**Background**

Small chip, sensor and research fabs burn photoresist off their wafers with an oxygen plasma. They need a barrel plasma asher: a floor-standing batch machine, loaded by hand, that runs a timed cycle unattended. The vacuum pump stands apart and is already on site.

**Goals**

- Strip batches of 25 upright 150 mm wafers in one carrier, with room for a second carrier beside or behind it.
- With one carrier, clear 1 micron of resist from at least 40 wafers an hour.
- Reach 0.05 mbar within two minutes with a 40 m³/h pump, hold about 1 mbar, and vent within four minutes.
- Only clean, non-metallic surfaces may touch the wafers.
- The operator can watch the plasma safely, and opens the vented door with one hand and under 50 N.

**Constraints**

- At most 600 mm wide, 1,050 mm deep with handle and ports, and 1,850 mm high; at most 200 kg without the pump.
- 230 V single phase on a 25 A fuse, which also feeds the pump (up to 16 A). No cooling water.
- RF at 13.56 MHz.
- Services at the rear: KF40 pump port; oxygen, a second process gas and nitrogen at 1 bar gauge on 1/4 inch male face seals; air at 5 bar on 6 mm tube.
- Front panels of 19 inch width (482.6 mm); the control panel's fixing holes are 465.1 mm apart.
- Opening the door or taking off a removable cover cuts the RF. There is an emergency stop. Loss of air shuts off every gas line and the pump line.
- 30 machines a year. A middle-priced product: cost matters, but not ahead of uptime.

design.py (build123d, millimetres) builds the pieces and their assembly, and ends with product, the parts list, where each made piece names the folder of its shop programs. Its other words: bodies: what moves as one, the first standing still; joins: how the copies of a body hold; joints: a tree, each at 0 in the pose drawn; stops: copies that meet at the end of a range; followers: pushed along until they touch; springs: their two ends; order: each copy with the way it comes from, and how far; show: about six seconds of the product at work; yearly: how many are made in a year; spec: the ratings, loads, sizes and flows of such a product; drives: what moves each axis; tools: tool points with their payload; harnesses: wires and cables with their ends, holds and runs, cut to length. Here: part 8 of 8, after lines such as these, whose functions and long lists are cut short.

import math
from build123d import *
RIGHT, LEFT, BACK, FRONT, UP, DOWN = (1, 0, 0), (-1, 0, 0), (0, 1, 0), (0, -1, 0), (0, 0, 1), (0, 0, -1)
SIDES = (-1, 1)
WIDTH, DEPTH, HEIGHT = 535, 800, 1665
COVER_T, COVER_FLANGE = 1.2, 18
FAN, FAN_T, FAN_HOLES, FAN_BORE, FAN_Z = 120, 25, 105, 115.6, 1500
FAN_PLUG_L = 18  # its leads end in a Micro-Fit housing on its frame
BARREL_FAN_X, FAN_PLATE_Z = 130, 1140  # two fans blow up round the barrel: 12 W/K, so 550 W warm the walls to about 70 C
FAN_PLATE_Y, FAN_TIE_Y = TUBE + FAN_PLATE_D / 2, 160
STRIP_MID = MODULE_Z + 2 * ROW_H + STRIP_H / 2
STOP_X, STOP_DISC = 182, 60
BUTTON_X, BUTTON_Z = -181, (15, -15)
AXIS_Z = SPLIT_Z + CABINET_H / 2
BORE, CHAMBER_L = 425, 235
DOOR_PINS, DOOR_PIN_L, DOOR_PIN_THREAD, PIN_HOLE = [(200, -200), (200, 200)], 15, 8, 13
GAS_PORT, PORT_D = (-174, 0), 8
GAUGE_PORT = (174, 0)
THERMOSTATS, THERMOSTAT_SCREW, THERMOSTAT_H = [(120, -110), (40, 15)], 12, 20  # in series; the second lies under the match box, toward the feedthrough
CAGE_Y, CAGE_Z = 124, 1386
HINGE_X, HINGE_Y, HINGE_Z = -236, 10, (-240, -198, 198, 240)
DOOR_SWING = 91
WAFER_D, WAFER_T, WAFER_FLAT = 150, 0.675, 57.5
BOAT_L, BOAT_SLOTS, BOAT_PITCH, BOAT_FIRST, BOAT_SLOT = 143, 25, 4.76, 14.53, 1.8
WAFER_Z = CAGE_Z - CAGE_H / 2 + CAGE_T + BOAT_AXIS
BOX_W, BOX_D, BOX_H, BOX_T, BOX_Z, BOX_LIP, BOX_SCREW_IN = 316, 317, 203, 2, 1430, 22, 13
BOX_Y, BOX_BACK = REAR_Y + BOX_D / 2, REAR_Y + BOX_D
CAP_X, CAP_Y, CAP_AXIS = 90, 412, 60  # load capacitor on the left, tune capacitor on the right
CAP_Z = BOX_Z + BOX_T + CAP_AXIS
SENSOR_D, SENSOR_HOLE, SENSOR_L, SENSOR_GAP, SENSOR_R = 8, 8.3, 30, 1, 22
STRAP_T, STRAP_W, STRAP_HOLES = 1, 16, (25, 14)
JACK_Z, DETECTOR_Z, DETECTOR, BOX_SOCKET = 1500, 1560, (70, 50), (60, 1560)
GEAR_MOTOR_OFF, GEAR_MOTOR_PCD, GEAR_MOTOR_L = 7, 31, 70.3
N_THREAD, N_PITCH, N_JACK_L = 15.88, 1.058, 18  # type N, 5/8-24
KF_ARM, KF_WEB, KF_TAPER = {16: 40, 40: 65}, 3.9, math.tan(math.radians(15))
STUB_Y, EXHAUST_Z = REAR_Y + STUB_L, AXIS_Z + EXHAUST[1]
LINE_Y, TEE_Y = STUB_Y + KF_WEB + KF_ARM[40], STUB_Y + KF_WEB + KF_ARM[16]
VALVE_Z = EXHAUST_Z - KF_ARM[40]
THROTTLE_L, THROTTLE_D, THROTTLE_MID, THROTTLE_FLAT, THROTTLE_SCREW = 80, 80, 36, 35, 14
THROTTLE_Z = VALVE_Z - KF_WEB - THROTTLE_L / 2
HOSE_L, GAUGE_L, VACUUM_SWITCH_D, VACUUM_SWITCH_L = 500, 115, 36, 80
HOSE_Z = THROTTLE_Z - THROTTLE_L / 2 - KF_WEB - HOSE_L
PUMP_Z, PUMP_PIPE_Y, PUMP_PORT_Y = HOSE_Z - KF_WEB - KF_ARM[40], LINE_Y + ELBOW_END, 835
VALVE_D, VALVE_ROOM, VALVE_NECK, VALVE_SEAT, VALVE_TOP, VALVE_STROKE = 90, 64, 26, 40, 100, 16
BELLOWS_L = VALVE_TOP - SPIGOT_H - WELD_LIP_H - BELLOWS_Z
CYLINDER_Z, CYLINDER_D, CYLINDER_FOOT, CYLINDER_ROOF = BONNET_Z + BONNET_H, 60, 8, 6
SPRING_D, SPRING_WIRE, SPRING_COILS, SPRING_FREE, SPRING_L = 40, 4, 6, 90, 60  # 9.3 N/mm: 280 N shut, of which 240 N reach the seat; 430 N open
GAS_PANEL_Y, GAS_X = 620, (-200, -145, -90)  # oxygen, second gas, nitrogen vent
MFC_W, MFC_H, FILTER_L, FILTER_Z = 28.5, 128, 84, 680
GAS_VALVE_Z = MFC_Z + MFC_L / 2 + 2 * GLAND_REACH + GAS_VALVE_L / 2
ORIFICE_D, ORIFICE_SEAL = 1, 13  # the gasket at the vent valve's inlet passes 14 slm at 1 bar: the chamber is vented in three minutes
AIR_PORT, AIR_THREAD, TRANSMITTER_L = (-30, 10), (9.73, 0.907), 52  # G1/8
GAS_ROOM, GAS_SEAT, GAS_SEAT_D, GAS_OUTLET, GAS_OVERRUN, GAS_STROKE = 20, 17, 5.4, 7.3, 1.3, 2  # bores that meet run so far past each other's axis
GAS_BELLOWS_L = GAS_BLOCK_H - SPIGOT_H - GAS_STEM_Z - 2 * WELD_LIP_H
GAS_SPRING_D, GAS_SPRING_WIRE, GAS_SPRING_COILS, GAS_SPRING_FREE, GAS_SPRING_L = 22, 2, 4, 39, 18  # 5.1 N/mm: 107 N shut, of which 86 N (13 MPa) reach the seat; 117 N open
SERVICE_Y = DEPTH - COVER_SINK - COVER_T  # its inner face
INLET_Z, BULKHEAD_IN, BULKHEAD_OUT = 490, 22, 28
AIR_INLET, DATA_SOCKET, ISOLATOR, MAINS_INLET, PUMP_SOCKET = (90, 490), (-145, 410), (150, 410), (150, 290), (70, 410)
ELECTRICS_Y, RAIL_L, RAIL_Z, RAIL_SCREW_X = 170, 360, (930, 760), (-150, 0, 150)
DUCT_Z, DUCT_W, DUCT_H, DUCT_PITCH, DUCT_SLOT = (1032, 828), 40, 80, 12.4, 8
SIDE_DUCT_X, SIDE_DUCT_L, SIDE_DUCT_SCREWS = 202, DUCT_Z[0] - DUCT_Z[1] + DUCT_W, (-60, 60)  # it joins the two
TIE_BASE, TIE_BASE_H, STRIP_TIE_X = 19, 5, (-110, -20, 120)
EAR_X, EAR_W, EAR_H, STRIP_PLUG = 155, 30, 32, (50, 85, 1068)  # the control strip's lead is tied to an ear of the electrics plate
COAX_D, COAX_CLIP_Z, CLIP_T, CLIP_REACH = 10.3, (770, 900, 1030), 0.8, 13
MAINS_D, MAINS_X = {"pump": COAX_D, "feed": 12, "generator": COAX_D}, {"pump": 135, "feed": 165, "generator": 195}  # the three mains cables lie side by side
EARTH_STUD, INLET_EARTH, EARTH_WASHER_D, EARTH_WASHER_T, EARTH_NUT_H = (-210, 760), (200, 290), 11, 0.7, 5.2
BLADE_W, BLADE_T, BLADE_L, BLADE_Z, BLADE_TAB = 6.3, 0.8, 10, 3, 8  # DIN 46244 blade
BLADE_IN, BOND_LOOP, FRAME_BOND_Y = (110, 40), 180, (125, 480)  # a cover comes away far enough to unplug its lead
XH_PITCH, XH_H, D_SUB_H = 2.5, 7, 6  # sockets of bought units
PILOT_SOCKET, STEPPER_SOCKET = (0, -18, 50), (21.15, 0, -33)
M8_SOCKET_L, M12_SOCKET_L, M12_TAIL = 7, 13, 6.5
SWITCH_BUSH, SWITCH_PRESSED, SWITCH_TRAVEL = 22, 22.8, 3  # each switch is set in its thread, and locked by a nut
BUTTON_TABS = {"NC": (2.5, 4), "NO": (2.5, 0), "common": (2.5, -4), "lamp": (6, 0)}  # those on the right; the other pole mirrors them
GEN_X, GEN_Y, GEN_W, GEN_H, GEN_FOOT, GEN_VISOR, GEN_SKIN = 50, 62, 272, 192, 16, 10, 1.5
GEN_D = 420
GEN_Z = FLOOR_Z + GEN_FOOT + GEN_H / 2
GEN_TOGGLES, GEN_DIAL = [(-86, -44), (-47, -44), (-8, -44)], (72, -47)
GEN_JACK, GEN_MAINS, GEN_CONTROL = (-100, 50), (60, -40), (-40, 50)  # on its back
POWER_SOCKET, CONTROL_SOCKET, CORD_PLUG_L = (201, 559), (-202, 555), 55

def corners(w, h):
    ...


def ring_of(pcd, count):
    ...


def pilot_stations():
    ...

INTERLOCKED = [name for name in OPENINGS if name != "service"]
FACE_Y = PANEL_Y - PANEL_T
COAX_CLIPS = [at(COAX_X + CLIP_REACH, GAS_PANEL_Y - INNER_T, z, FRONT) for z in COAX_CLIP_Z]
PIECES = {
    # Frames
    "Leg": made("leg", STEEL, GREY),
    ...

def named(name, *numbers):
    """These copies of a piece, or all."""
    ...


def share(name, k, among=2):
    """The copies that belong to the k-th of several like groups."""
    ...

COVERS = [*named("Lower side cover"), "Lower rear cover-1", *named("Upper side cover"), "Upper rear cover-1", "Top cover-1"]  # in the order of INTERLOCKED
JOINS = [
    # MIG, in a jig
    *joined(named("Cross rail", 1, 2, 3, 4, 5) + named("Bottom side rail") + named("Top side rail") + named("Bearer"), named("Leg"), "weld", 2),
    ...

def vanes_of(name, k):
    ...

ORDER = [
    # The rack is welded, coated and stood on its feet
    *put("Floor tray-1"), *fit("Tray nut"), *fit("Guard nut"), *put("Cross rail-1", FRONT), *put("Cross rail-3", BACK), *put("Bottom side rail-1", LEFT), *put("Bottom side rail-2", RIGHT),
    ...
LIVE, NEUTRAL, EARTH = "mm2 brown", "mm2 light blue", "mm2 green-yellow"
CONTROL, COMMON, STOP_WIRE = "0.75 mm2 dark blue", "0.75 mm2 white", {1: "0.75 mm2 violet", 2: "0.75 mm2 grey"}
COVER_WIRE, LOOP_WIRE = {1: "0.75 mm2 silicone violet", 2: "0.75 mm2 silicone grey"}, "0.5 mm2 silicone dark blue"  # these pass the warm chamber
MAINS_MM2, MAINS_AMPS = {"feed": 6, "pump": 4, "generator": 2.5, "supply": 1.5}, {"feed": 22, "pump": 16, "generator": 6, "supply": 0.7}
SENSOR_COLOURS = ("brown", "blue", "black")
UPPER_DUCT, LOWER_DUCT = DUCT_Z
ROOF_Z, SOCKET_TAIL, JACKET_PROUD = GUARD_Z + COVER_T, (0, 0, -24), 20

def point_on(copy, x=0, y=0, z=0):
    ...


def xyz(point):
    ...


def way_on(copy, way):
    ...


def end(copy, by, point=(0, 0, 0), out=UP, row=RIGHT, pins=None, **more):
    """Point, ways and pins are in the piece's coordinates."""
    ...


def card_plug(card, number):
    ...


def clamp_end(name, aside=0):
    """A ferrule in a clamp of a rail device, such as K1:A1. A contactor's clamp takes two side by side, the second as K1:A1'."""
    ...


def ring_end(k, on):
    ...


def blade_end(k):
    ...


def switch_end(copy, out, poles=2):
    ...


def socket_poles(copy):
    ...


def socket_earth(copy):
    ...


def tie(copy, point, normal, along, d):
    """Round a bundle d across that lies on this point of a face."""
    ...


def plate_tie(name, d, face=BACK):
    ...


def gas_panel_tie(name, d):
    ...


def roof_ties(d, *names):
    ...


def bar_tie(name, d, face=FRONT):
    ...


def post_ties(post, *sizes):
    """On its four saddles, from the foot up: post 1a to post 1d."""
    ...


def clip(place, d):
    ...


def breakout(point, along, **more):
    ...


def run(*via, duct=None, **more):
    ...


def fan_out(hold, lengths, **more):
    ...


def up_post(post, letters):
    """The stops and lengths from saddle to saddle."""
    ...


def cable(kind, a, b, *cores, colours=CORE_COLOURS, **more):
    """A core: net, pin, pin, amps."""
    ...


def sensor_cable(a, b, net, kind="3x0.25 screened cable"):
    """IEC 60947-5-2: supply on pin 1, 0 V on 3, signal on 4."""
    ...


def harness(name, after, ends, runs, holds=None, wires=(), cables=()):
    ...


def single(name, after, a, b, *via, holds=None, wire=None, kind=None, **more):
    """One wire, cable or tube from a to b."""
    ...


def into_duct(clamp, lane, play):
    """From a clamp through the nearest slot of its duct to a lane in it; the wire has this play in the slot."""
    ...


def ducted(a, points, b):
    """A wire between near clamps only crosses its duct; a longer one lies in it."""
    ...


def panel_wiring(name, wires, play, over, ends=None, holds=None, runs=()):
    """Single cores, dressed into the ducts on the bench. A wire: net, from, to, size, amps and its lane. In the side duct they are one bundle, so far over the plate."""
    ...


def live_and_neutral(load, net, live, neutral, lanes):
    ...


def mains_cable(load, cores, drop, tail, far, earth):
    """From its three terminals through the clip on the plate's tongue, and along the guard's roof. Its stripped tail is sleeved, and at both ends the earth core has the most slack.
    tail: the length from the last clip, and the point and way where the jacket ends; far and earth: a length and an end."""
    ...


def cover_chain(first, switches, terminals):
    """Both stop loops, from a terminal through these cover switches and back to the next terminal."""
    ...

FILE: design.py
def cover_earth(k, name):
    """It hangs in a narrow loop, clear of its cover and of the cover's flange."""
    frame, cover = (f"Earth blade-{n}" for n in (k + len(COVERS), k))
    r, off = (BLADE_IN[0] - BLADE_IN[1]) / 2, COVER_FLANGE - COVER_T - BLADE_Z
    legs = point_on(frame, BOND_LOOP - r, 0, BLADE_Z), point_on(cover, BOND_LOOP - r, 0, off)
    bottom = (legs[0] + legs[1]) / 2 + Vector(*way_on(cover, RIGHT)) * r
    return single(f"{name.capitalize()} cover earth", "Frame nut-2", blade_end(k + len(COVERS)), blade_end(k), 350, legs[0], bottom, legs[1], point_on(cover, 55, 0, off), wire=BOND)


def bus_cable(a, plug, b, *via):
    """Four pairs; RS-485 has the first to itself."""
    cores = ("BUS_A", 6, 6, 0.05), ("BUS_B", 7, 7, 0.05), ("+24V", 1, 1, 0.7), ("GND", 2, 2, 1.4), ("SAFE", 3, 3, 0.7), ("DOOR", 4, 4, 0.05), ("READY", 5, 5, 0.1)
    return single(f"Bus to {b.lower()} card", "@module 4", card_plug(a, plug), card_plug(b, 1), *via, kind="4x2x0.34 twisted pair cable", cores=cores)


def air_end(copy, point, out=UP):
    return end(copy, "fitting", point, out)


def pilot_outlet(k):
    return air_end("Pilot base-1", (pilot_stations()[k - 1][0], 32, 10), BACK)


def valve_port(k, on):
    return end(f"Air fitting-{k}", "fitting", (0, 0, 17), on=on, drawn=f"Air fitting-{k}")


def coax_end(k):
    """The coaxial cables are bought with their plugs on."""
    return end(f"Coaxial plug-{k}", "mould", (0, 0, 28))


PANEL_MAINS = panel_wiring("Panel mains", [
    *live_and_neutral("feed", "FEED", "L:a Q3:1", "N:a Q3:3", (-1, 5)),
    *live_and_neutral("generator", "Q1", "Q1:2 K1:1", "Q1:4 K1:3", (12, 8)),
    *live_and_neutral("pump", "Q2", "Q2:2 K2:1", "Q2:4 K2:3", (3, -2)),
    *live_and_neutral("supply", "Q3", "Q3:2 supply:L", "Q3:4 supply:N", (-7, -10)),
    *live_and_neutral("generator", "K1", "K1:2 K3:1", "K1:4 K3:3", (-4, -8)),
    *live_and_neutral("generator", "GENERATOR", "K3:2 X15:a", "K3:4 X16:a", (6, 2)),
    *live_and_neutral("pump", "PUMP", "K2:2 X13:a", "K2:4 X14:a", (8, 3)),
    ("PE", "PE3:a", "supply:PE", f"1.5 {EARTH}", 0, 10),
], 1.3, 25)
PANEL_CONTROL = panel_wiring("Panel control", [
    ("SUPPLY", "supply:24Va", "24V:1", "1.5 mm2 dark blue", 3.6, 9),
    ("GND", "supply:0Va", "0V:1", "1.5 mm2 white", 3.6, 5),
    ("GND>PE", "0V:4", "PE1:a", f"1.5 {EARTH}", 0, 10),
    ("SUPPLY", "24V:2", "relay:A1", CONTROL, 0.1, 12),
    ("SUPPLY", "24V:3", "relay:13", CONTROL, 0.5, 9),
    ("SUPPLY", "24V:4", "relay:33", CONTROL, 0.3, 6),
    ("GND", "0V:2", "relay:A2", COMMON, 0.1, -12),
    ("GND", "0V:3", "K1:A2", COMMON, 0.7, -9),
    ("GND", "K1:A2'", "K2:A2", COMMON, 0.5, -12),
    ("GND", "K2:A2'", "K3:A2", COMMON, 0.3, -12),
    # The relay's contacts: the generator's contactors, the line SAFE, and the pump buttons with their holding contact and lamps
    ("COILS", "relay:14", "K3:A1'", CONTROL, 0.5, -9),
    ("COILS", "K3:A1", "K1:A1'", CONTROL, 0.3, -12),
    ("COILS", "K1:A1", "strip.5", CONTROL, 0.02, -9),
    ("SUPPLY", "X5:a", "relay:23", CONTROL, 1.5, 3),
    ("SAFE_FEED", "relay:24", "X6:a", CONTROL, 1.5, 0),
    ("PUMP_FEED", "relay:34", "strip.1", CONTROL, 0.3, -3),
    ("PUMP_HOLD", "K2:14", "strip.2", CONTROL, 0.3, 0),
    ("PUMP_COIL", "K2:A1'", "strip.3", CONTROL, 0.3, 3),
    ("PUMP_COIL", "K2:A1", "K2:13'", CONTROL, 0.3, -9),
    ("PUMP_COIL", "K2:13", "strip.4", CONTROL, 0.02, -6),
    ("GND", "supply:0Vb", "strip.6", COMMON, 0.04, 12),
    ("SAFE", "X7:a", "K2:33", CONTROL, 0.2, -6),
    ("PUMPING", "K2:34", "X8:a", CONTROL, 0.2, 12),
    # The reset through the mirror contacts
    ("RESET_0", "relay:S33", "strip.7", CONTROL, 0.05, 6),
    ("RESET_1", "K1:21", "strip.8", CONTROL, 0.05, -12),
    ("RESET_2", "K1:22", "K2:22", CONTROL, 0.05, -6),
    ("RESET_3", "K2:21", "K3:21", CONTROL, 0.05, 9),
    ("RESET_4", "K3:22", "relay:S34", CONTROL, 0.05, -6),
    # The stop loops: relay, stop button, left covers, right covers, relay
    *[wire for n in (1, 2) for wire in (
        (f"STOP{n}_0", f"relay:S{n}1", f"strip.{2 * n + 7}", STOP_WIRE[n], 0.05, 3 * n - 6),
        (f"STOP{n}_1", f"X{2 * n - 1}:a", f"strip.{2 * n + 8}", STOP_WIRE[n], 0.05, 3 * n + 3),
        (f"STOP{n}_5", f"X{2 * n}:a", f"X{2 * n + 7}:a", STOP_WIRE[n], 0.05, 3 * n + 7),
        (f"STOP{n}_8", f"X{2 * n + 8}:a", f"relay:S{n}2", STOP_WIRE[n], 0.05, 12))],
], 2.2, 55, ends={"strip": dict(by="Mini-Fit 2x6", at=xyz(STRIP_PLUG), out=BACK, row=RIGHT, mates="Control strip.plug", after="@control strip")},
    holds={"side mouth": breakout((SIDE_DUCT_X + 8, ELECTRICS_Y - 40, UPPER_DUCT + DUCT_W / 2), UP), **plate_tie("ear", 10, FRONT)},
    runs=[run("side top", 54, "side mouth"), run("side mouth", 80, "ear", 150, "strip", cover="braid")])

BUTTON_PINS = {f"{tab} {pole}": (s * x, y, -43) for tab, (x, y) in BUTTON_TABS.items() for pole, s in enumerate(SIDES, 1)}
STRIP_LOOM = harness("Control strip", "Tie mount-1", {
    "plug": dict(by="Mini-Fit 2x6", at=xyz(STRIP_PLUG), out=FRONT, row=RIGHT, mates="Panel control.strip", after="@control strip"),
    **{name: end(f"Pump button body-{k}", "solder", (0, 0, -43), DOWN, pins=BUTTON_PINS) for k, name in ((1, "on"), (2, "off"))},
    "stop": end("Emergency stop contacts-1", "ferrule", (0, 0, -45), DOWN, pins={pin: (x, y, -45) for pin, (x, y) in zip(("12", "22", "11", "21"), corners(10, 28))}),
}, [
    run("plug", 93, "mount 2", STRIP_TIE_X[1] - STRIP_TIE_X[0], "mount 1", cover="sleeve"), *fan_out("mount 1", {"on": 115, "off": 115}, cover="sleeve"),
    run("plug", 93, "mount 3", 115, "stop", cover="sleeve"),
], {f"mount {k}": tie(f"Tie mount-{k}", point_on(f"Tie mount-{k}", z=TIE_BASE_H), BACK, RIGHT, d) for k, d in enumerate((8, 8, 6), 1)}, [
    *[(*wire, CONTROL, 0.3) for wire in (
        ("PUMP_FEED", "plug.1", "off.common 1"), ("PUMP_HOLD", "plug.2", "off.NC 1"), ("PUMP_HOLD", "off.NC 1", "on.common 1"), ("PUMP_COIL", "plug.3", "on.NO 1"),
        ("PUMP_COIL", "plug.4", "on.lamp 1"), ("COILS", "plug.5", "off.lamp 1"), ("RESET_0", "plug.7", "on.common 2"), ("RESET_1", "plug.8", "on.NO 2"))],
    ("GND", "plug.6", "off.lamp 2", COMMON, 0.04), ("GND", "off.lamp 2", "on.lamp 2", COMMON, 0.02),
    *[(f"STOP{n}_{k}", f"plug.{2 * n + 7 + k}", f"stop.{n}{k + 1}", STOP_WIRE[n], 0.05) for n in (1, 2) for k in (0, 1)],
])

CARD_SUPPLY = harness("Card supply", "@module 4", {"card": card_plug("Controller", 4), **{name: clamp_end(name) for name in ("0V:8", "24V:5", "X5:b", "X6:b")}}, [
    run("card", 105, "rail", cover="braid"), *fan_out("rail", {"0V:8": 58, "24V:5": 57, "X5:b": 58, "X6:b": 60}),
], {"rail": breakout((45, 160, 680), (0, -1, 2))}, [
    ("SUPPLY", "24V:5.1", "card.1", CONTROL, 2.7), ("GND", "0V:8.1", "card.2", COMMON, 2.7), ("SUPPLY", "card.3", "X5:b.1", CONTROL, 1.5), ("SAFE_FEED", "X6:b.1", "card.4", CONTROL, 1.5)])

LEFT_LOOM = harness("Left loom", "@module 4", {
    **{f"J{k}": card_plug("Match", k) for k in range(3, 8)},
    **{name: clamp_end(name) for name in ("X1:b", "X2:b", "X3:b", "X4:b", "PE1:b")},
    **{f"{name} motor": end(f"Match motor-{k}", "JST XH 6", (0, -GEAR_MOTOR_OFF, -GEAR_MOTOR_L), DOWN, keyed="length") for k, name in ((1, "load"), (2, "tune"))},
    **{f"{name} sensor": end(f"Travel sensor-{k}", "M8 4", (0, 0, SENSOR_L + M8_SOCKET_L), keyed="length") for k, name in ((1, "load"), (2, "tune"))},
    **{f"cover {k}": switch_end(f"Cover switch-{k}", out) for k, out in ((1, LEFT), (3, RIGHT), (4, LEFT), (6, RIGHT))},
    "detector": end("Match socket-1", "M12 4", (0, 0, M12_SOCKET_L)),
    "chamber": ring_end(5, "Rear plate-1"),
}, [
    *fan_out("card", {"J3": 99, "J4": 115, "J5": 132, "J6": 148, "J7": 160}),
    *fan_out("rail", {"X1:b": 70, "X2:b": 70, "X3:b": 75, "X4:b": 85, "PE1:b": 90}),
    run("rail", 185, "left low", cover="braid"),
    run("card", 144, "left low", 93, "left middle", 95, "left fork", cover="braid"),
    run("left fork", 0, (-195, 180, 1032), (-215, 555, 1035), "rear", cover="braid", duct="Loom duct-1", dressed=True),
    run("rear", 122, *up_post(4, "abc"), 215, "bar left", 65, "bar middle", cover="braid"),
    *fan_out("post 4c", {"load motor": 210, "load sensor": 220}), *fan_out("bar middle", {"tune motor": 150, "tune sensor": 140, "detector": 115}),
    run("rear", 135, "cover 3", cover="sleeve"), run(*up_post(4, "cd"), 80, "cover 6", cover="sleeve"),
    run("left fork", 60, "left top", 148, *up_post(3, "abcd"), 90, "cover 4", cover="sleeve"),
    run("left top", 105, "cover 1", cover="sleeve"), run("post 3a", 200, "chamber"),
], {
    "card": breakout((-175, 215, 655), UP), "rail": breakout((-60, 165, 695), (-3, 1, 0)), "rear": breakout((-226, 645, 1095), (0, 3, 2)),
    **plate_tie("left low", 16), **plate_tie("left middle", 16), **plate_tie("left fork", 16), **plate_tie("left top", 8),
    **post_ties(3, 8, 6, 6, 6), **post_ties(4, 15, 15, 15, 6), **bar_tie("bar left", 11), **bar_tie("bar middle", 11),
}, [*cover_chain(1, (1, 4, 3, 6), (("X1", "X2"), ("X3", "X4"))), ("PE", "PE1:b.1", "chamber.1", "4 mm2 silicone green-yellow", 0)], [
    *[cable("3x2x0.25 screened twisted pair cable", plug, f"{name.lower()} motor", *[(net.format(name), k, pin, amps) for k, (net, pin, amps) in enumerate(
        (("{}_A", 3, 0.01), ("{}_B", 4, 0.01), ("+5V", 5, 0.02), ("GND", 2, 0.02), ("{}_M1", 1, 0.6), ("{}_M2", 6, 0.6)), 1)]) for plug, name in (("J3", "LOAD"), ("J5", "TUNE"))],
    sensor_cable("J4", "load sensor", "LOAD_END", "3x0.25 cable"), sensor_cable("J6", "tune sensor", "TUNE_END", "3x0.25 cable"),
    cable("3x0.25 screened cable", "J7", "detector", ("SIZE", 1, 1, 0.01), ("GND", 2, 3, 0.01), ("PHASE", 3, 4, 0.01), colours=SENSOR_COLOURS),
])

RIGHT_LOOM = harness("Right loom", "@module 4", {
    **{f"J{k}": card_plug("Vacuum", k) for k in range(3, 10)},
    "loop": card_plug("Controller", 5),
    **{f"X{k}:b": clamp_end(f"X{k}:b") for k in range(7, 13)},
    **{f"fan {k}": end(f"Fan plug-{k}", "Micro-Fit 2", (0, 0, FAN_PLUG_L), keyed="alike: all three hang on one output") for k in (1, 2, 3)},
    **{f"cover {k}": switch_end(f"Cover switch-{k}", out) for k, out in ((2, LEFT), (5, LEFT), (7, RIGHT))},
    **{f"door {k}": switch_end(f"Door switch-{k}", out, 1) for k, out in ((1, RIGHT), (2, LEFT))},
    **{f"thermostat {k}": end(f"Thermostat-{k}", "spade 6.3", (0, 0, THERMOSTAT_H - 7), UP, BACK, pitch=10) for k in (1, 2)},
    "throttle motor": end("Throttle motor-1", "JST XH 4", Vector(*STEPPER_SOCKET) + (XH_H, 0, 0), RIGHT, BACK),
    "throttle sensor": end("Travel sensor-3", "M8 4", (0, 0, SENSOR_L + M8_SOCKET_L)),
    "gauge": end("Capacitance gauge-1", "D-sub 9", (0, 0, GAUGE_L)),
    "vacuum switch": end("Vacuum switch-1", "pluggable 3.81 4", (0, 0, VACUUM_SWITCH_L)),
}, [
    *fan_out("card", {"J3": 145, "J4": 160, "J5": 120, "J7": 130, "J8": 100, "J9": 110}), run("card", 90, "J6", cover="twisted"),
    *fan_out("rail", {"X7:b": 60, "X8:b": 55, "X9:b": 55, "X10:b": 55, "X11:b": 55, "X12:b": 60}),
    *fan_out("right low", {"rail": 110, "loop": 265}, cover="braid"),
    run("card", 146, "right low", 73, "right middle", 130, "right top", cover="braid"),
    *fan_out("right top", {"throttle motor": 205, "throttle sensor": 180}),
    run("right top", 210, "fans", cover="braid"), *fan_out("fans", {"fan 2": 75, "fan 3": 75}),
    run("right top", 230, *up_post(2, "abcd"), 165, "door 2", cover="sleeve"), run("post 2a", 175, "door 1", cover="sleeve"),
    run("post 2a", 100, "chamber", cover="sleeve"), *fan_out("chamber", {"vacuum switch": 90, "thermostat 1": 150}, cover="sleeve"),
    run("chamber", 125, "switch", 180, "thermostat 2", cover="sleeve"),
    run("right top", 0, (109, 179, 1035), (210, 225, 1035), (218, 555, 1035), "rear", cover="braid", duct="Loom duct-2", dressed=True),
    run("rear", 97, *up_post(1, "abcd"), 70, "roof", cover="braid"), run("rear", 140, "cover 2", cover="sleeve"), run("post 1b", 140, "gauge"),
    *fan_out("roof", {"cover 5": 66, "cover 7": 140}, cover="sleeve"),
    run("roof", 175, "bar right", 280, (60, 740, 1590), (140, 760, 1560), "fan 1"),  # the rear cover comes 150 away before its fan is unplugged
], {
    "card": breakout((109, 210, 650), UP), "rail": breakout((88, 178, 700), BACK), "rear": breakout((225, 580, 1085), (0, 1, 2)),
    "chamber": breakout((205, 270, 1222), (-1, 2, 0)), "roof": breakout((222, 640, 1606), BACK),
    "switch": tie("Vacuum switch-1", (GAUGE_PORT[0] - VACUUM_SWITCH_D / 2, TEE_Y, 1305), LEFT, UP, 4), "fans": tie("Fan plate-1", (0, FAN_TIE_Y, FAN_PLATE_Z), DOWN, FRONT, 8),
    **plate_tie("right low", 16), **plate_tie("right middle", 16), **plate_tie("right top", 13), **post_ties(1, 10, 10, 8, 6), **post_ties(2, 7, 4, 4, 4), **bar_tie("bar right", 5, BACK),
}, [
    *cover_chain(5, (2, 5, 7), (("X9", "X10"), ("X11", "X12"))),
    *[(*wire, LOOP_WIRE, 0.2) for wire in (
        ("SAFE", "loop.1", "X7:b.1"), ("PUMPING", "X8:b.1", "door 1.13"), ("DOOR_1", "door 1.14", "door 2.13"), ("DOOR", "door 2.14", "loop.2"),
        ("DOOR", "loop.3", "vacuum switch.1"), ("VACUUM", "vacuum switch.2", "thermostat 1.1"), ("COOL", "thermostat 1.2", "thermostat 2.1"), ("READY", "thermostat 2.2", "loop.4"))],
    ("VIN", "J6.1", "vacuum switch.3", "0.5 mm2 silicone white", 0.01), ("VENTED", "J6.3", "vacuum switch.4", "0.5 mm2 silicone white", 0.01),
], [
    cable("2x2x0.34 twisted pair cable", "J3", "throttle motor", *[(f"COIL_{coil}", k, k, 1.5) for k, coil in enumerate(("B2", "B1", "A1", "A2"), 1)]),
    sensor_cable("J4", "throttle sensor", "HOME"),
    cable("3x0.25 screened cable", "J5", "gauge", ("VIN", 1, 4, 0.1), ("GND", 2, 9, 0.1), ("PRESSURE", 3, 1, 0.01)),
    *[cable("2x0.25 cable", f"J{k + 6}", f"fan {k}", ("FAN_FEED", 1, 1, 0.17), ("FAN", 2, 2, 0.17), colours=("red", "black")) for k in (1, 2, 3)],
])

GAS_LOOM = harness("Gas loom", "@module 4", {
    **{f"J{k}": card_plug("Interface", k) for k in range(4, 11)},
    **{f"pilot {k}": end(f"Pilot solenoid-{k}", "M8 4", Vector(*PILOT_SOCKET) - (0, M8_SOCKET_L, 0), FRONT, keyed="numbered sleeve") for k in (1, 2, 3, 4)},
    **{f"flow {k}": end(f"Flow controller case-{k}", "D-sub 9", (0, 0, MFC_H), exit=RIGHT, keyed="numbered sleeve, and length") for k in (1, 2)},
    "air": end("Air transmitter-1", "M8 4", (0, 0, TRANSMITTER_L), keyed="numbered sleeve, and length"),
}, [
    *fan_out("card", {"J4": 150, "J5": 142, "J6": 134, "J7": 126, "J8": 115, "J9": 111, "J10": 120}),
    run("card", 192, "gas front", 100, "gas middle", 85, "gas rear", 265, "panel", 105, "pilots", cover="braid"), run("panel", 122, "flow", 170, "hoods", cover="braid"),
    *fan_out("pilots", {"pilot 1": 142, "pilot 2": 131, "pilot 3": 122, "pilot 4": 116}), run("panel", 183, "air"),
    run("hoods", 150, (-145, 770, 812), "flow 1"), run("hoods", 88, "flow 2"),
], {
    "card": breakout((-65, 255, 535), (0, 1, -1.5)), "panel": breakout((40, 628, 640), UP), "hoods": breakout((-60, 745, 820), (-2, 1, 0)),
    **roof_ties(15, "gas front", "gas middle", "gas rear"), **gas_panel_tie("pilots", 10), **gas_panel_tie("flow", 11),
}, cables=[
    *[cable("2x0.25 cable", f"J{k + 3}", f"pilot {k}", (line, 1, 4, 0.05), (f"PILOT_{k}", 2, 3, 0.05), colours=("black", "blue"))
      for k, line in enumerate(("DOOR", "READY", "READY", "SAFE"), 1)],
    *[cable("4x0.25 screened cable", f"J{k + 7}", f"flow {k}", ("VIN", 1, 7, 0.2), ("GND", 2, 4, 0.2), (f"SET_{k}", 3, 3, 0.01), (f"FLOW_{k}", 4, 2, 0.01)) for k in (1, 2)],
    sensor_cable("J10", "air", "AIR"),
])

GENERATOR_LINES = [(net, k, k, 0.02) for k, net in enumerate(("GND", "REFLECTED", "FORWARD", "POWER_SET", "RF_ON", "ENABLE_BACK", "ENABLE"), 1)]
LINK_LOOM = harness("Controller links", "@module 4", {
    "J6": card_plug("Controller", 6), "J7": card_plug("Controller", 7),
    **{name: end(f"{name.capitalize()} socket-1", "solder", SOCKET_TAIL, DOWN, pins={str(k): (x, y, SOCKET_TAIL[2]) for k, (x, y) in enumerate(ring_of(8, poles), 1)})
       for name, poles in (("control", 7), ("data", 5))},
}, [
    *fan_out("card", {"J6": 155, "J7": 145}), run("card", 130, "link front", 100, "link corner", 95, "link middle", cover="ties"),
    run("link middle", 230, "control"), run("link middle", 115, "link side", 115, "link rear", 120, "data"),
], {"card": breakout((10, 262, 490), DOWN), **roof_ties(11, "link front", "link corner", "link middle"), **roof_ties(5, "link side", "link rear")}, cables=[
    cable("7x0.25 screened cable", "J6", "control", *GENERATOR_LINES),
    cable("3x0.25 screened cable", "J7", "data", ("GND", 1, 5, 0.01), ("RS232_RX", 2, 2, 0.01), ("RS232_TX", 3, 3, 0.01)),
])

ISOLATOR_CLAMPS = {side: end("Isolator body-1", "ferrule", (0, s * 29, -40), (0, s, 0), pins={"L": (7, s * 29, -40), "N": (-7, s * 29, -40)}) for side, s in (("in", -1), ("out", 1))}
BOND = ("PE", "4 mm2 flex green-yellow", 0)
HARNESSES = [
    PANEL_MAINS, PANEL_CONTROL, STRIP_LOOM,
    harness("Inlet wires", "Mains inlet nut-1", {"inlet": socket_poles("Mains inlet-1"), "isolator": ISOLATOR_CLAMPS["in"]}, [run("inlet", 100, "isolator", cover="sleeve")],
            wires=[(f"{pole}_INLET", f"inlet.{pole}", f"isolator.{pole}", f"6 {colour}", MAINS_AMPS["feed"]) for pole, colour in zip("LN", (LIVE, NEUTRAL))]),
    mains_cable("feed", (84, 80, 95), 285, (93, (MAINS_X["feed"], 690, 440), (0, 2, 1)), (90, ISOLATOR_CLAMPS["out"]), (195, ring_end(4, "Earth stud-2"))),
    mains_cable("pump", (77, 75, 95), 285, (128, (85, 715, 418), (-1, 2, 0)), (60, socket_poles("Pump socket-1")), (90, socket_earth("Pump socket-1"))),
    mains_cable("generator", (88, 84, 100), 285, (62, (MAINS_X["generator"], 510, 432), (0, 2, 1)), (75, socket_poles("Power socket-1")), (105, socket_earth("Power socket-1"))),
    # Protective earth
    single("Inlet earth", "Mains inlet nut-1", socket_earth("Mains inlet-1"), ring_end(3, "Earth stud-2"), 120, wire=("PE", f"6 {EARTH}", 0)),
    harness("Plate earth", "Earth nut-4", {"PE:a": clamp_end("PE:a"), "stud": ring_end(2, "Earth stud-1")},
            [ducted("PE:a", [*into_duct(clamp_end("PE:a"), -8, 1.3), (100, ELECTRICS_Y - 12, LOWER_DUCT + 8), (EARTH_STUD[0], ELECTRICS_Y - 15.6, LOWER_DUCT + 8)], "stud")],
            wires=[("PE", "PE:a.1", "stud.1", f"6 {EARTH}", 0)]),
    single("Rack earth", "Inner plate screw-1", ring_end(1, "Earth stud-1"), blade_end(15), 100, wire=BOND),
    single("Cabinet earth", "Frame nut-2", blade_end(16), blade_end(17), 100, wire=BOND),
    *[cover_earth(k, name) for k, name in enumerate(INTERLOCKED, 1)],
    # Cards
    CARD_SUPPLY, LEFT_LOOM, RIGHT_LOOM, GAS_LOOM, LINK_LOOM,
    bus_cable("Controller", 1, "Interface", 130), bus_cable("Interface", 2, "Match", 150), bus_cable("Controller", 2, "Vacuum", 150),
    # Generator and RF: 600 W in 50 ohm is 173 V and 3.5 A
    single("Generator cord", "Power plug-1", end("Power plug-1", "M23 3", (0, 0, CORD_PLUG_L), on="Power socket-1", drawn="Power plug-1"),
           end("Generator case-1", "C19", (*GEN_MAINS, -GEN_D - 12), DOWN), 320, (190, 610, 200), kind="3x2.5 cable 500 V", d=MAINS_D["generator"], colours=("brown", "light blue", "green-yellow"),
           cores=[("L_GENERATOR", 1, "L", 6), ("N_GENERATOR", 2, "N", 6), ("PE", 3, "PE", 0)]),
    single("Generator control cord", "Control plug-1", end("Control plug-1", "M17 7", (0, 0, CORD_PLUG_L), on="Control socket-1", drawn="Control plug-1"),
           end("Generator case-1", "D-sub 15", (*GEN_CONTROL, -GEN_D - 12), DOWN), 380, (-40, 565, 250), (-150, 560, 265), kind="7x0.25 screened cable", cores=GENERATOR_LINES),

    single("Generator coax", "Coaxial plug-2", coax_end(2), coax_end(4), 600, (25, 610, 307), (90, 630, 240), (20, 630, 172), (-50, 615, 240),  # a loop lets the stiff cable's plugs be drawn
           kind="coax RG-213", d=COAX_D, amps=3.5),
    single("Match coax", "Clip screw-3", coax_end(3), coax_end(1), 312.5, "lower", 130, "middle", 130, "upper", 525,
           holds={name: clip(place, COAX_D) for name, place in zip(("lower", "middle", "upper"), COAX_CLIPS)}, kind="coax RG-213", d=COAX_D, amps=3.5),
    single("Detector input", "Detector screw-1", end("Match jack-1", "solder", (0, 0, -8), DOWN), dict(board="Detector board-1", ref="J1", by="solder", out=FRONT), 65, wire=("RF_IN", "1.5 mm2 PTFE white", 3.5)),
    single("Detector output", "Strap screw-2", dict(board="Detector board-1", ref="J2", by="solder", out=FRONT), end("Angle strap-2", "solder", (STRAP_HOLES[0] + 3, -5.5, STRAP_T)), 100, wire=("RF_OUT", "1.5 mm2 PTFE white", 3.5)),
    harness("Detector leads", "Detector screw-1", {"board": dict(board="Detector board-1", ref="J3"), "wall": end("Match socket-1", "lead", (0, 0, -M12_TAIL), DOWN, pitch=2)},
            [run("wall", 55, "board", cover="twisted")],
            wires=[(net, f"wall.{pin}", f"board.{k}", f"0.25 mm2 PTFE {colour}", 0.01) for k, (net, pin, colour) in enumerate((("SIZE", 1, "brown"), ("GND", 3, "blue"), ("PHASE", 4, "black")), 1)]),
    # Air
    single("Air supply tube", "Bulkhead nut-1", air_end("Air inlet-1", SOCKET_TAIL, DOWN), air_end("Pilot base-1", (0, -32, 10), FRONT), 325, "air supply", 124,
           holds=gas_panel_tie("air supply", 6), kind="PU hose 6x4", d=6),
    single("Angle valve tube", "Bulkhead nut-1", pilot_outlet(1), valve_port(1, "Bonnet-1"), 104, "valve air", 365, holds=gas_panel_tie("valve air", 4), kind="PU hose 4x2.5", d=4),
    harness("Gas valve tubes", "Pilot screw-1", {name: e for k in (1, 2, 3) for name, e in ((f"pilot {k}", pilot_outlet(k + 1)), (f"valve {k}", valve_port(k + 1, f"Gas valve cylinder-{k}")))}, [
        *fan_out("pilot tubes", {"pilot 1": 110, "pilot 2": 95, "pilot 3": 80}), run("pilot tubes", 140, "valves", cover="spiral"),
        run("valves", 205, (-125, 778, GAS_VALVE_Z + 25), "valve 1"), run("valves", 155, (-90, 772, GAS_VALVE_Z - 28), "valve 2"), run("valves", 88, "valve 3"),
    ], {**gas_panel_tie("pilot tubes", 9), "valves": breakout((-32, 740, GAS_VALVE_Z), (-1, 6, 0))}, cables=[cable("PU hose 4x2.5", f"pilot {k}", f"valve {k}", d=4) for k in (1, 2, 3)]),
]


def rotor(k):
    return [f"Rotor shaft-{k}", f"Insulating coupling-{k}", f"Match motor shaft-{k}", f"Travel flag-{k}", *vanes_of("Rotor vane", k),
            *share("Coupling hub", k), *share("Coupling set screw", k), *share("Flag screw", k)]


def joint(name, kind, point, axis, span=None, **more):
    return dict(name=name, type=kind, on="frame", moves=name, at=list(point), axis=list(axis), **({"range": list(span)} if span else {}), **more)


THROTTLE = ["Throttle spindle", "Throttle disc", "Disc screw", "Spindle seal", "Spindle bearing inner", "Home collar", "Collar set screw",
            "Beam coupling", "Beam set screw", "Throttle motor shaft"]
GAS_VALVES = {"oxygen valve": 1, "second gas valve": 2, "vent valve": 3}
FAN_ROTORS = {"fan": 1, "left barrel fan": 2, "right barrel fan": 3}
GAS_STEM = ["Gas valve tip", "Gas valve stem", "Gas piston", "Gas rod seal", "Gas piston seal", "Quill seal"]
SPRINGS = [("vacuum valve", "Valve spring-1", SPRING_L), ("vacuum valve", "Stem bellows-1", BELLOWS_L),
           *[(name, f"{piece}-{k}", long) for name, k in GAS_VALVES.items() for piece, long in (("Gas valve spring", GAS_SPRING_L), ("Gas bellows", GAS_BELLOWS_L))]]
DOOR = ["Door plate", "Door pan", "Pan screw", "Window", "Window seal", "Window cushion", "Window retainer", "UV filter", "Window screen", "Retainer screw",
        "Handle", "Handle spacer", "Handle screw", "Strike", "Strike screw", "Door pin", "Hinge pin", "Hinge set screw", "Door stop bar", "Stop bar screw"]

product = {
    "name": "Barrel plasma asher",
    "yearly": 30,
    "pieces": PIECES,
    "bodies": {
        "frame": [],
        "door": [c for name in DOOR for c in named(name)],
        "boat": named("Boat end") + named("Boat rod") + named("Boat runner") + named("Boat stop") + named("Wafer"),
        "load capacitor": rotor(1),
        "tune capacitor": rotor(2),
        "throttle": [c for name in THROTTLE for c in named(name)],
        "vacuum valve": ["Poppet-1", "Poppet seal-1", "Ring keeper-1", "Keeper screw-1", "Valve stem-1", "Valve piston-1", "Piston seal-1"],
        **{name: [f"{piece}-{k}" for piece in GAS_STEM] for name, k in GAS_VALVES.items()},
        **{name: [f"Fan rotor-{k}"] for name, k in FAN_ROTORS.items()},
        "lower door switch": ["Door switch plunger-1"],
        "upper door switch": ["Door switch plunger-2"],
        "emergency stop": ["Emergency stop head-1", "Emergency stop lock-1"],
        "pump on": ["Pump on cap-1"],
        "pump off": ["Pump off cap-1"],
        "power knob": ["Generator knob-1"],
        "isolator": ["Isolator knob-1"],
    },
    "joins": JOINS,
    "joints": [
        joint("door", "hinge", (HINGE_X, -HINGE_Y, AXIS_Z), DOWN, (0, DOOR_SWING), holds_by="hand"),  # its axis floats in slots, and two magnets hold it shut
        joint("boat", "slide", (0, CAGE_Y, WAFER_Z), FRONT, (0, 750), loose=True, after={"door": 90}),  # it has no guide: it is lifted in and out on a fork
        joint("load capacitor", "hinge", (-CAP_X, CAP_Y, CAP_Z), BACK, (-90, 90)),
        joint("tune capacitor", "hinge", (CAP_X, CAP_Y, CAP_Z), BACK, (-90, 90)),
        joint("throttle", "hinge", (0, LINE_Y, THROTTLE_Z), RIGHT, (0, 90)),
        joint("vacuum valve", "slide", (0, LINE_Y, VALVE_Z + CYLINDER_Z), UP, (0, VALVE_STROKE)),
        *[joint(name, "slide", point_on(f"Gas piston-{k}"), BACK, (0, GAS_STROKE)) for name, k in GAS_VALVES.items()],
        *[joint(name, "hinge", point_on(f"Fan rotor-{k}", z=FAN_T / 2), UP if k > 1 else BACK) for name, k in FAN_ROTORS.items()],
        *[joint(name, "slide", (x, DOOR_PIN_L, AXIS_Z + z), FRONT, (0, SWITCH_TRAVEL)) for name, (x, z) in zip(("lower door switch", "upper door switch"), DOOR_PINS)],
        joint("emergency stop", "slide", (STOP_X, FACE_Y, STRIP_MID), BACK, (0, 5), holds_by=["Emergency stop head-1", "Emergency stop body-1"]),
        *[joint(name, "slide", (BUTTON_X, FACE_Y, STRIP_MID + z), BACK, (0, 3)) for name, z in zip(("pump on", "pump off"), BUTTON_Z)],
        joint("power knob", "hinge", (GEN_X + GEN_DIAL[0], GEN_Y, GEN_Z + GEN_DIAL[1]), BACK, (0, 3600), holds_by=["Generator knob-1", "Generator dial-1"]),  # ten turns
        joint("isolator", "hinge", (ISOLATOR[0], DEPTH, ISOLATOR[1]), BACK, (0, 90), holds_by=["Isolator knob-1", "Isolator plate-1"]),
    ],
    "stops": [
        {"joint": "door", "at": 0, "between": ["Door plate-1", "Front plate-1"]},  # under vacuum; vented, it lies 1.2 further out on its seal
        {"joint": "door", "at": DOOR_SWING, "between": ["Door pan-1", "Cabinet post-1"]},  # the stop bar backs the pan there
        {"joint": "boat", "at": 0, "between": ["Boat stop-1", "Electrode half-1"]},
        {"joint": "vacuum valve", "at": 0, "between": ["Poppet-1", "Valve body-1"]},
        {"joint": "vacuum valve", "at": VALVE_STROKE, "between": ["Valve piston-1", "Valve cylinder-1"]},
        *[{"joint": name, "at": 0, "between": [f"Gas valve tip-{k}", f"Gas valve body-{k}"]} for name, k in GAS_VALVES.items()],
        *[{"joint": name, "at": GAS_STROKE, "between": [f"Gas piston-{k}", f"Gas valve cylinder-{k}"]} for name, k in GAS_VALVES.items()],
    ],
    "springs": [{"copy": copy, "from": [body, list(point_on(copy))], "to": ["frame", list(point_on(copy, z=long))]} for body, copy, long in SPRINGS],
    "followers": [{"joint": name, "between": [f"Door switch plunger-{k}", f"Door pin-{k}"], "toward": 1} for k, name in ((1, "lower door switch"), (2, "upper door switch"))],
    "drives": [
        {"joint": "load capacitor", "by": ["Match motor-1", "Match motor shaft-1"], "rated": 0.7, "peak": 1.4, "speed": 210, "brake": False},
        {"joint": "tune capacitor", "by": ["Match motor-2", "Match motor shaft-2"], "rated": 0.7, "peak": 1.4, "speed": 210, "brake": False},
        {"joint": "throttle", "by": ["Throttle motor-1", "Throttle motor shaft-1"], "rated": 0.3, "peak": 0.42, "speed": 180, "brake": False},
        {"joint": "vacuum valve", "by": ["Valve cylinder-1", "Valve piston-1"], "rated": 275, "peak": 440, "speed": 30, "brake": False},  # 1885 mm2 at 4.1 and 5 bar, less spring, bellows and the seals' friction
        *[{"joint": name, "by": [f"Gas valve cylinder-{k}", f"Gas piston-{k}"], "rated": 45, "peak": 85, "speed": 40, "brake": False} for name, k in GAS_VALVES.items()],  # 487 mm2, likewise
        *[{"joint": name, "by": [f"Fan frame-{k}", f"Fan rotor-{k}"], "rated": 0.008, "peak": 0.015, "speed": 13800, "brake": False} for name, k in FAN_ROTORS.items()],
    ],
    "tools": [{"on": "Boat rod-1", "at": [0, CAGE_Y, WAFER_Z], "payload_kg": 0.7}],  # 25 wafers of 150
    "harnesses": HARNESSES,
    "order": ORDER,
    "show": [
        # Load, pump down, let the gases in, strike and tune the plasma, then shut off and vent
        {"move": {"door": 90}, "seconds": 1.2},
        {"move": {"boat": 280}, "seconds": 0.8},
        {"move": {"boat": 0}, "seconds": 0.8},
        {"move": {"door": 0}, "seconds": 1.2},
        {"move": {"pump on": 3, "vacuum valve": VALVE_STROKE, "throttle": 90, **dict.fromkeys(FAN_ROTORS, 720)}, "seconds": 0.6},
        {"move": {"pump on": 0, "oxygen valve": GAS_STROKE, "second gas valve": GAS_STROKE, "throttle": 25, "power knob": 270, "load capacitor": 70, "tune capacitor": -70, **dict.fromkeys(FAN_ROTORS, 1800)}, "seconds": 0.8},
        {"move": {"load capacitor": -30, "tune capacitor": 30, **dict.fromkeys(FAN_ROTORS, 2880)}, "seconds": 0.8},
        {"move": {"power knob": 0, "oxygen valve": 0, "second gas valve": 0, "vacuum valve": 0, **dict.fromkeys(FAN_ROTORS, 3600)}, "seconds": 0.6},
        {"move": {"vent valve": GAS_STROKE, **dict.fromkeys(FAN_ROTORS, 3960)}, "seconds": 0.3},
    ],
    "spec": {
        "size": [WIDTH, None, HEIGHT],
        "grams": 155000,  # an estimate, with the generator and without the pump
        "volts": 230, "watts": 1500, "wafer": WAFER_D, "mbar": 0.05, "meets": ["O2 plasma"], "range_c": [20, 170],
        "hot": {**dict.fromkeys(named("Electrode half"), 170), "Exhaust stub-1": 70},  # in the plasma, and at the chamber's wall
        # At 1 bar the door sags 0.2 and bears 10 MPa (20 at the window), the rear plate 14 MPa and the quartz 3 MPa
        "vacuum": ["Barrel-1", "Front plate-1", "Rear plate-1", "Door plate-1", "Window-1", "Valve body-1", "Throttle body-1", "Pump pipe-1"],
        "loads": [{"in": "Barrel-1", "bar": -1}, {"in": "Valve cylinder-1", "bar": 5}, {"in": "Gas valve cylinder-1", "bar": 5},
                  {"on": "Vacuum elbow-1", "newtons": 165, "way": UP, "at": [0, LINE_Y, HOSE_Z - KF_WEB]}],
        "wetted": named("Inlet pipe") + named("Gas valve body") + ["Vent pipe-1", "Gas manifold-1", "Feed pipe-1"],
        "flows": [
            *[{"of": gas, "bar": 1, "in": [x, SERVICE_Y + BULKHEAD_OUT - 3, INLET_Z], "out": [GAS_PORT[0], CHAMBER_L + 3, AXIS_Z], "open": {valve: GAS_STROKE}, "shut": {valve: 0}, "bore": bore}
              for gas, x, valve, bore in zip(("oxygen", "argon", "nitrogen"), GAS_X, GAS_VALVES, (4, 4, ORIFICE_D))],
            {"of": "vacuum", "bar": -1, "in": [0, CAGE_Y, EXHAUST_Z], "out": [0, PUMP_PORT_Y - 5, PUMP_Z], "open": {"vacuum valve": VALVE_STROKE, "throttle": 90}, "shut": {"vacuum valve": 0}},
        ],
        "mates": [
            ["Pump flange-1", "KF40 flange", [0, PUMP_PORT_Y, PUMP_Z], BACK],
            ["Exhaust stub-1", "KF40 flange", [0, STUB_Y, EXHAUST_Z], BACK],
            ["Valve stub-1", "KF40 flange", [0, STUB_Y + KF_WEB, EXHAUST_Z], FRONT],
            ["Valve body-1", "KF40 flange", [0, LINE_Y, VALVE_Z], DOWN],
            *[["Throttle body-1", "KF40 flange", [0, LINE_Y, THROTTLE_Z + s * THROTTLE_L / 2], [0, 0, s]] for s in SIDES],
            *[[f"Port stub-{k}", "KF16 flange", [x, STUB_Y, AXIS_Z], BACK] for k, (x, _) in ((1, GAS_PORT), (2, GAUGE_PORT))],
            *[[f"Gas bulkhead-{k + 1}", "face seal 1/4 male", [x, SERVICE_Y + BULKHEAD_OUT, INLET_Z], BACK] for k, x in enumerate(GAS_X)],
            ["Match jack-1", "N jack", [0, BOX_BACK - BOX_T + N_JACK_L, JACK_Z], BACK],
            ["Boat rod-4", "wafer slots 150", list(point_on(f"Wafer-{BOAT_SLOTS}")), FRONT],
            ["Control strip-1", "rack 19"],
        ],
    },
}
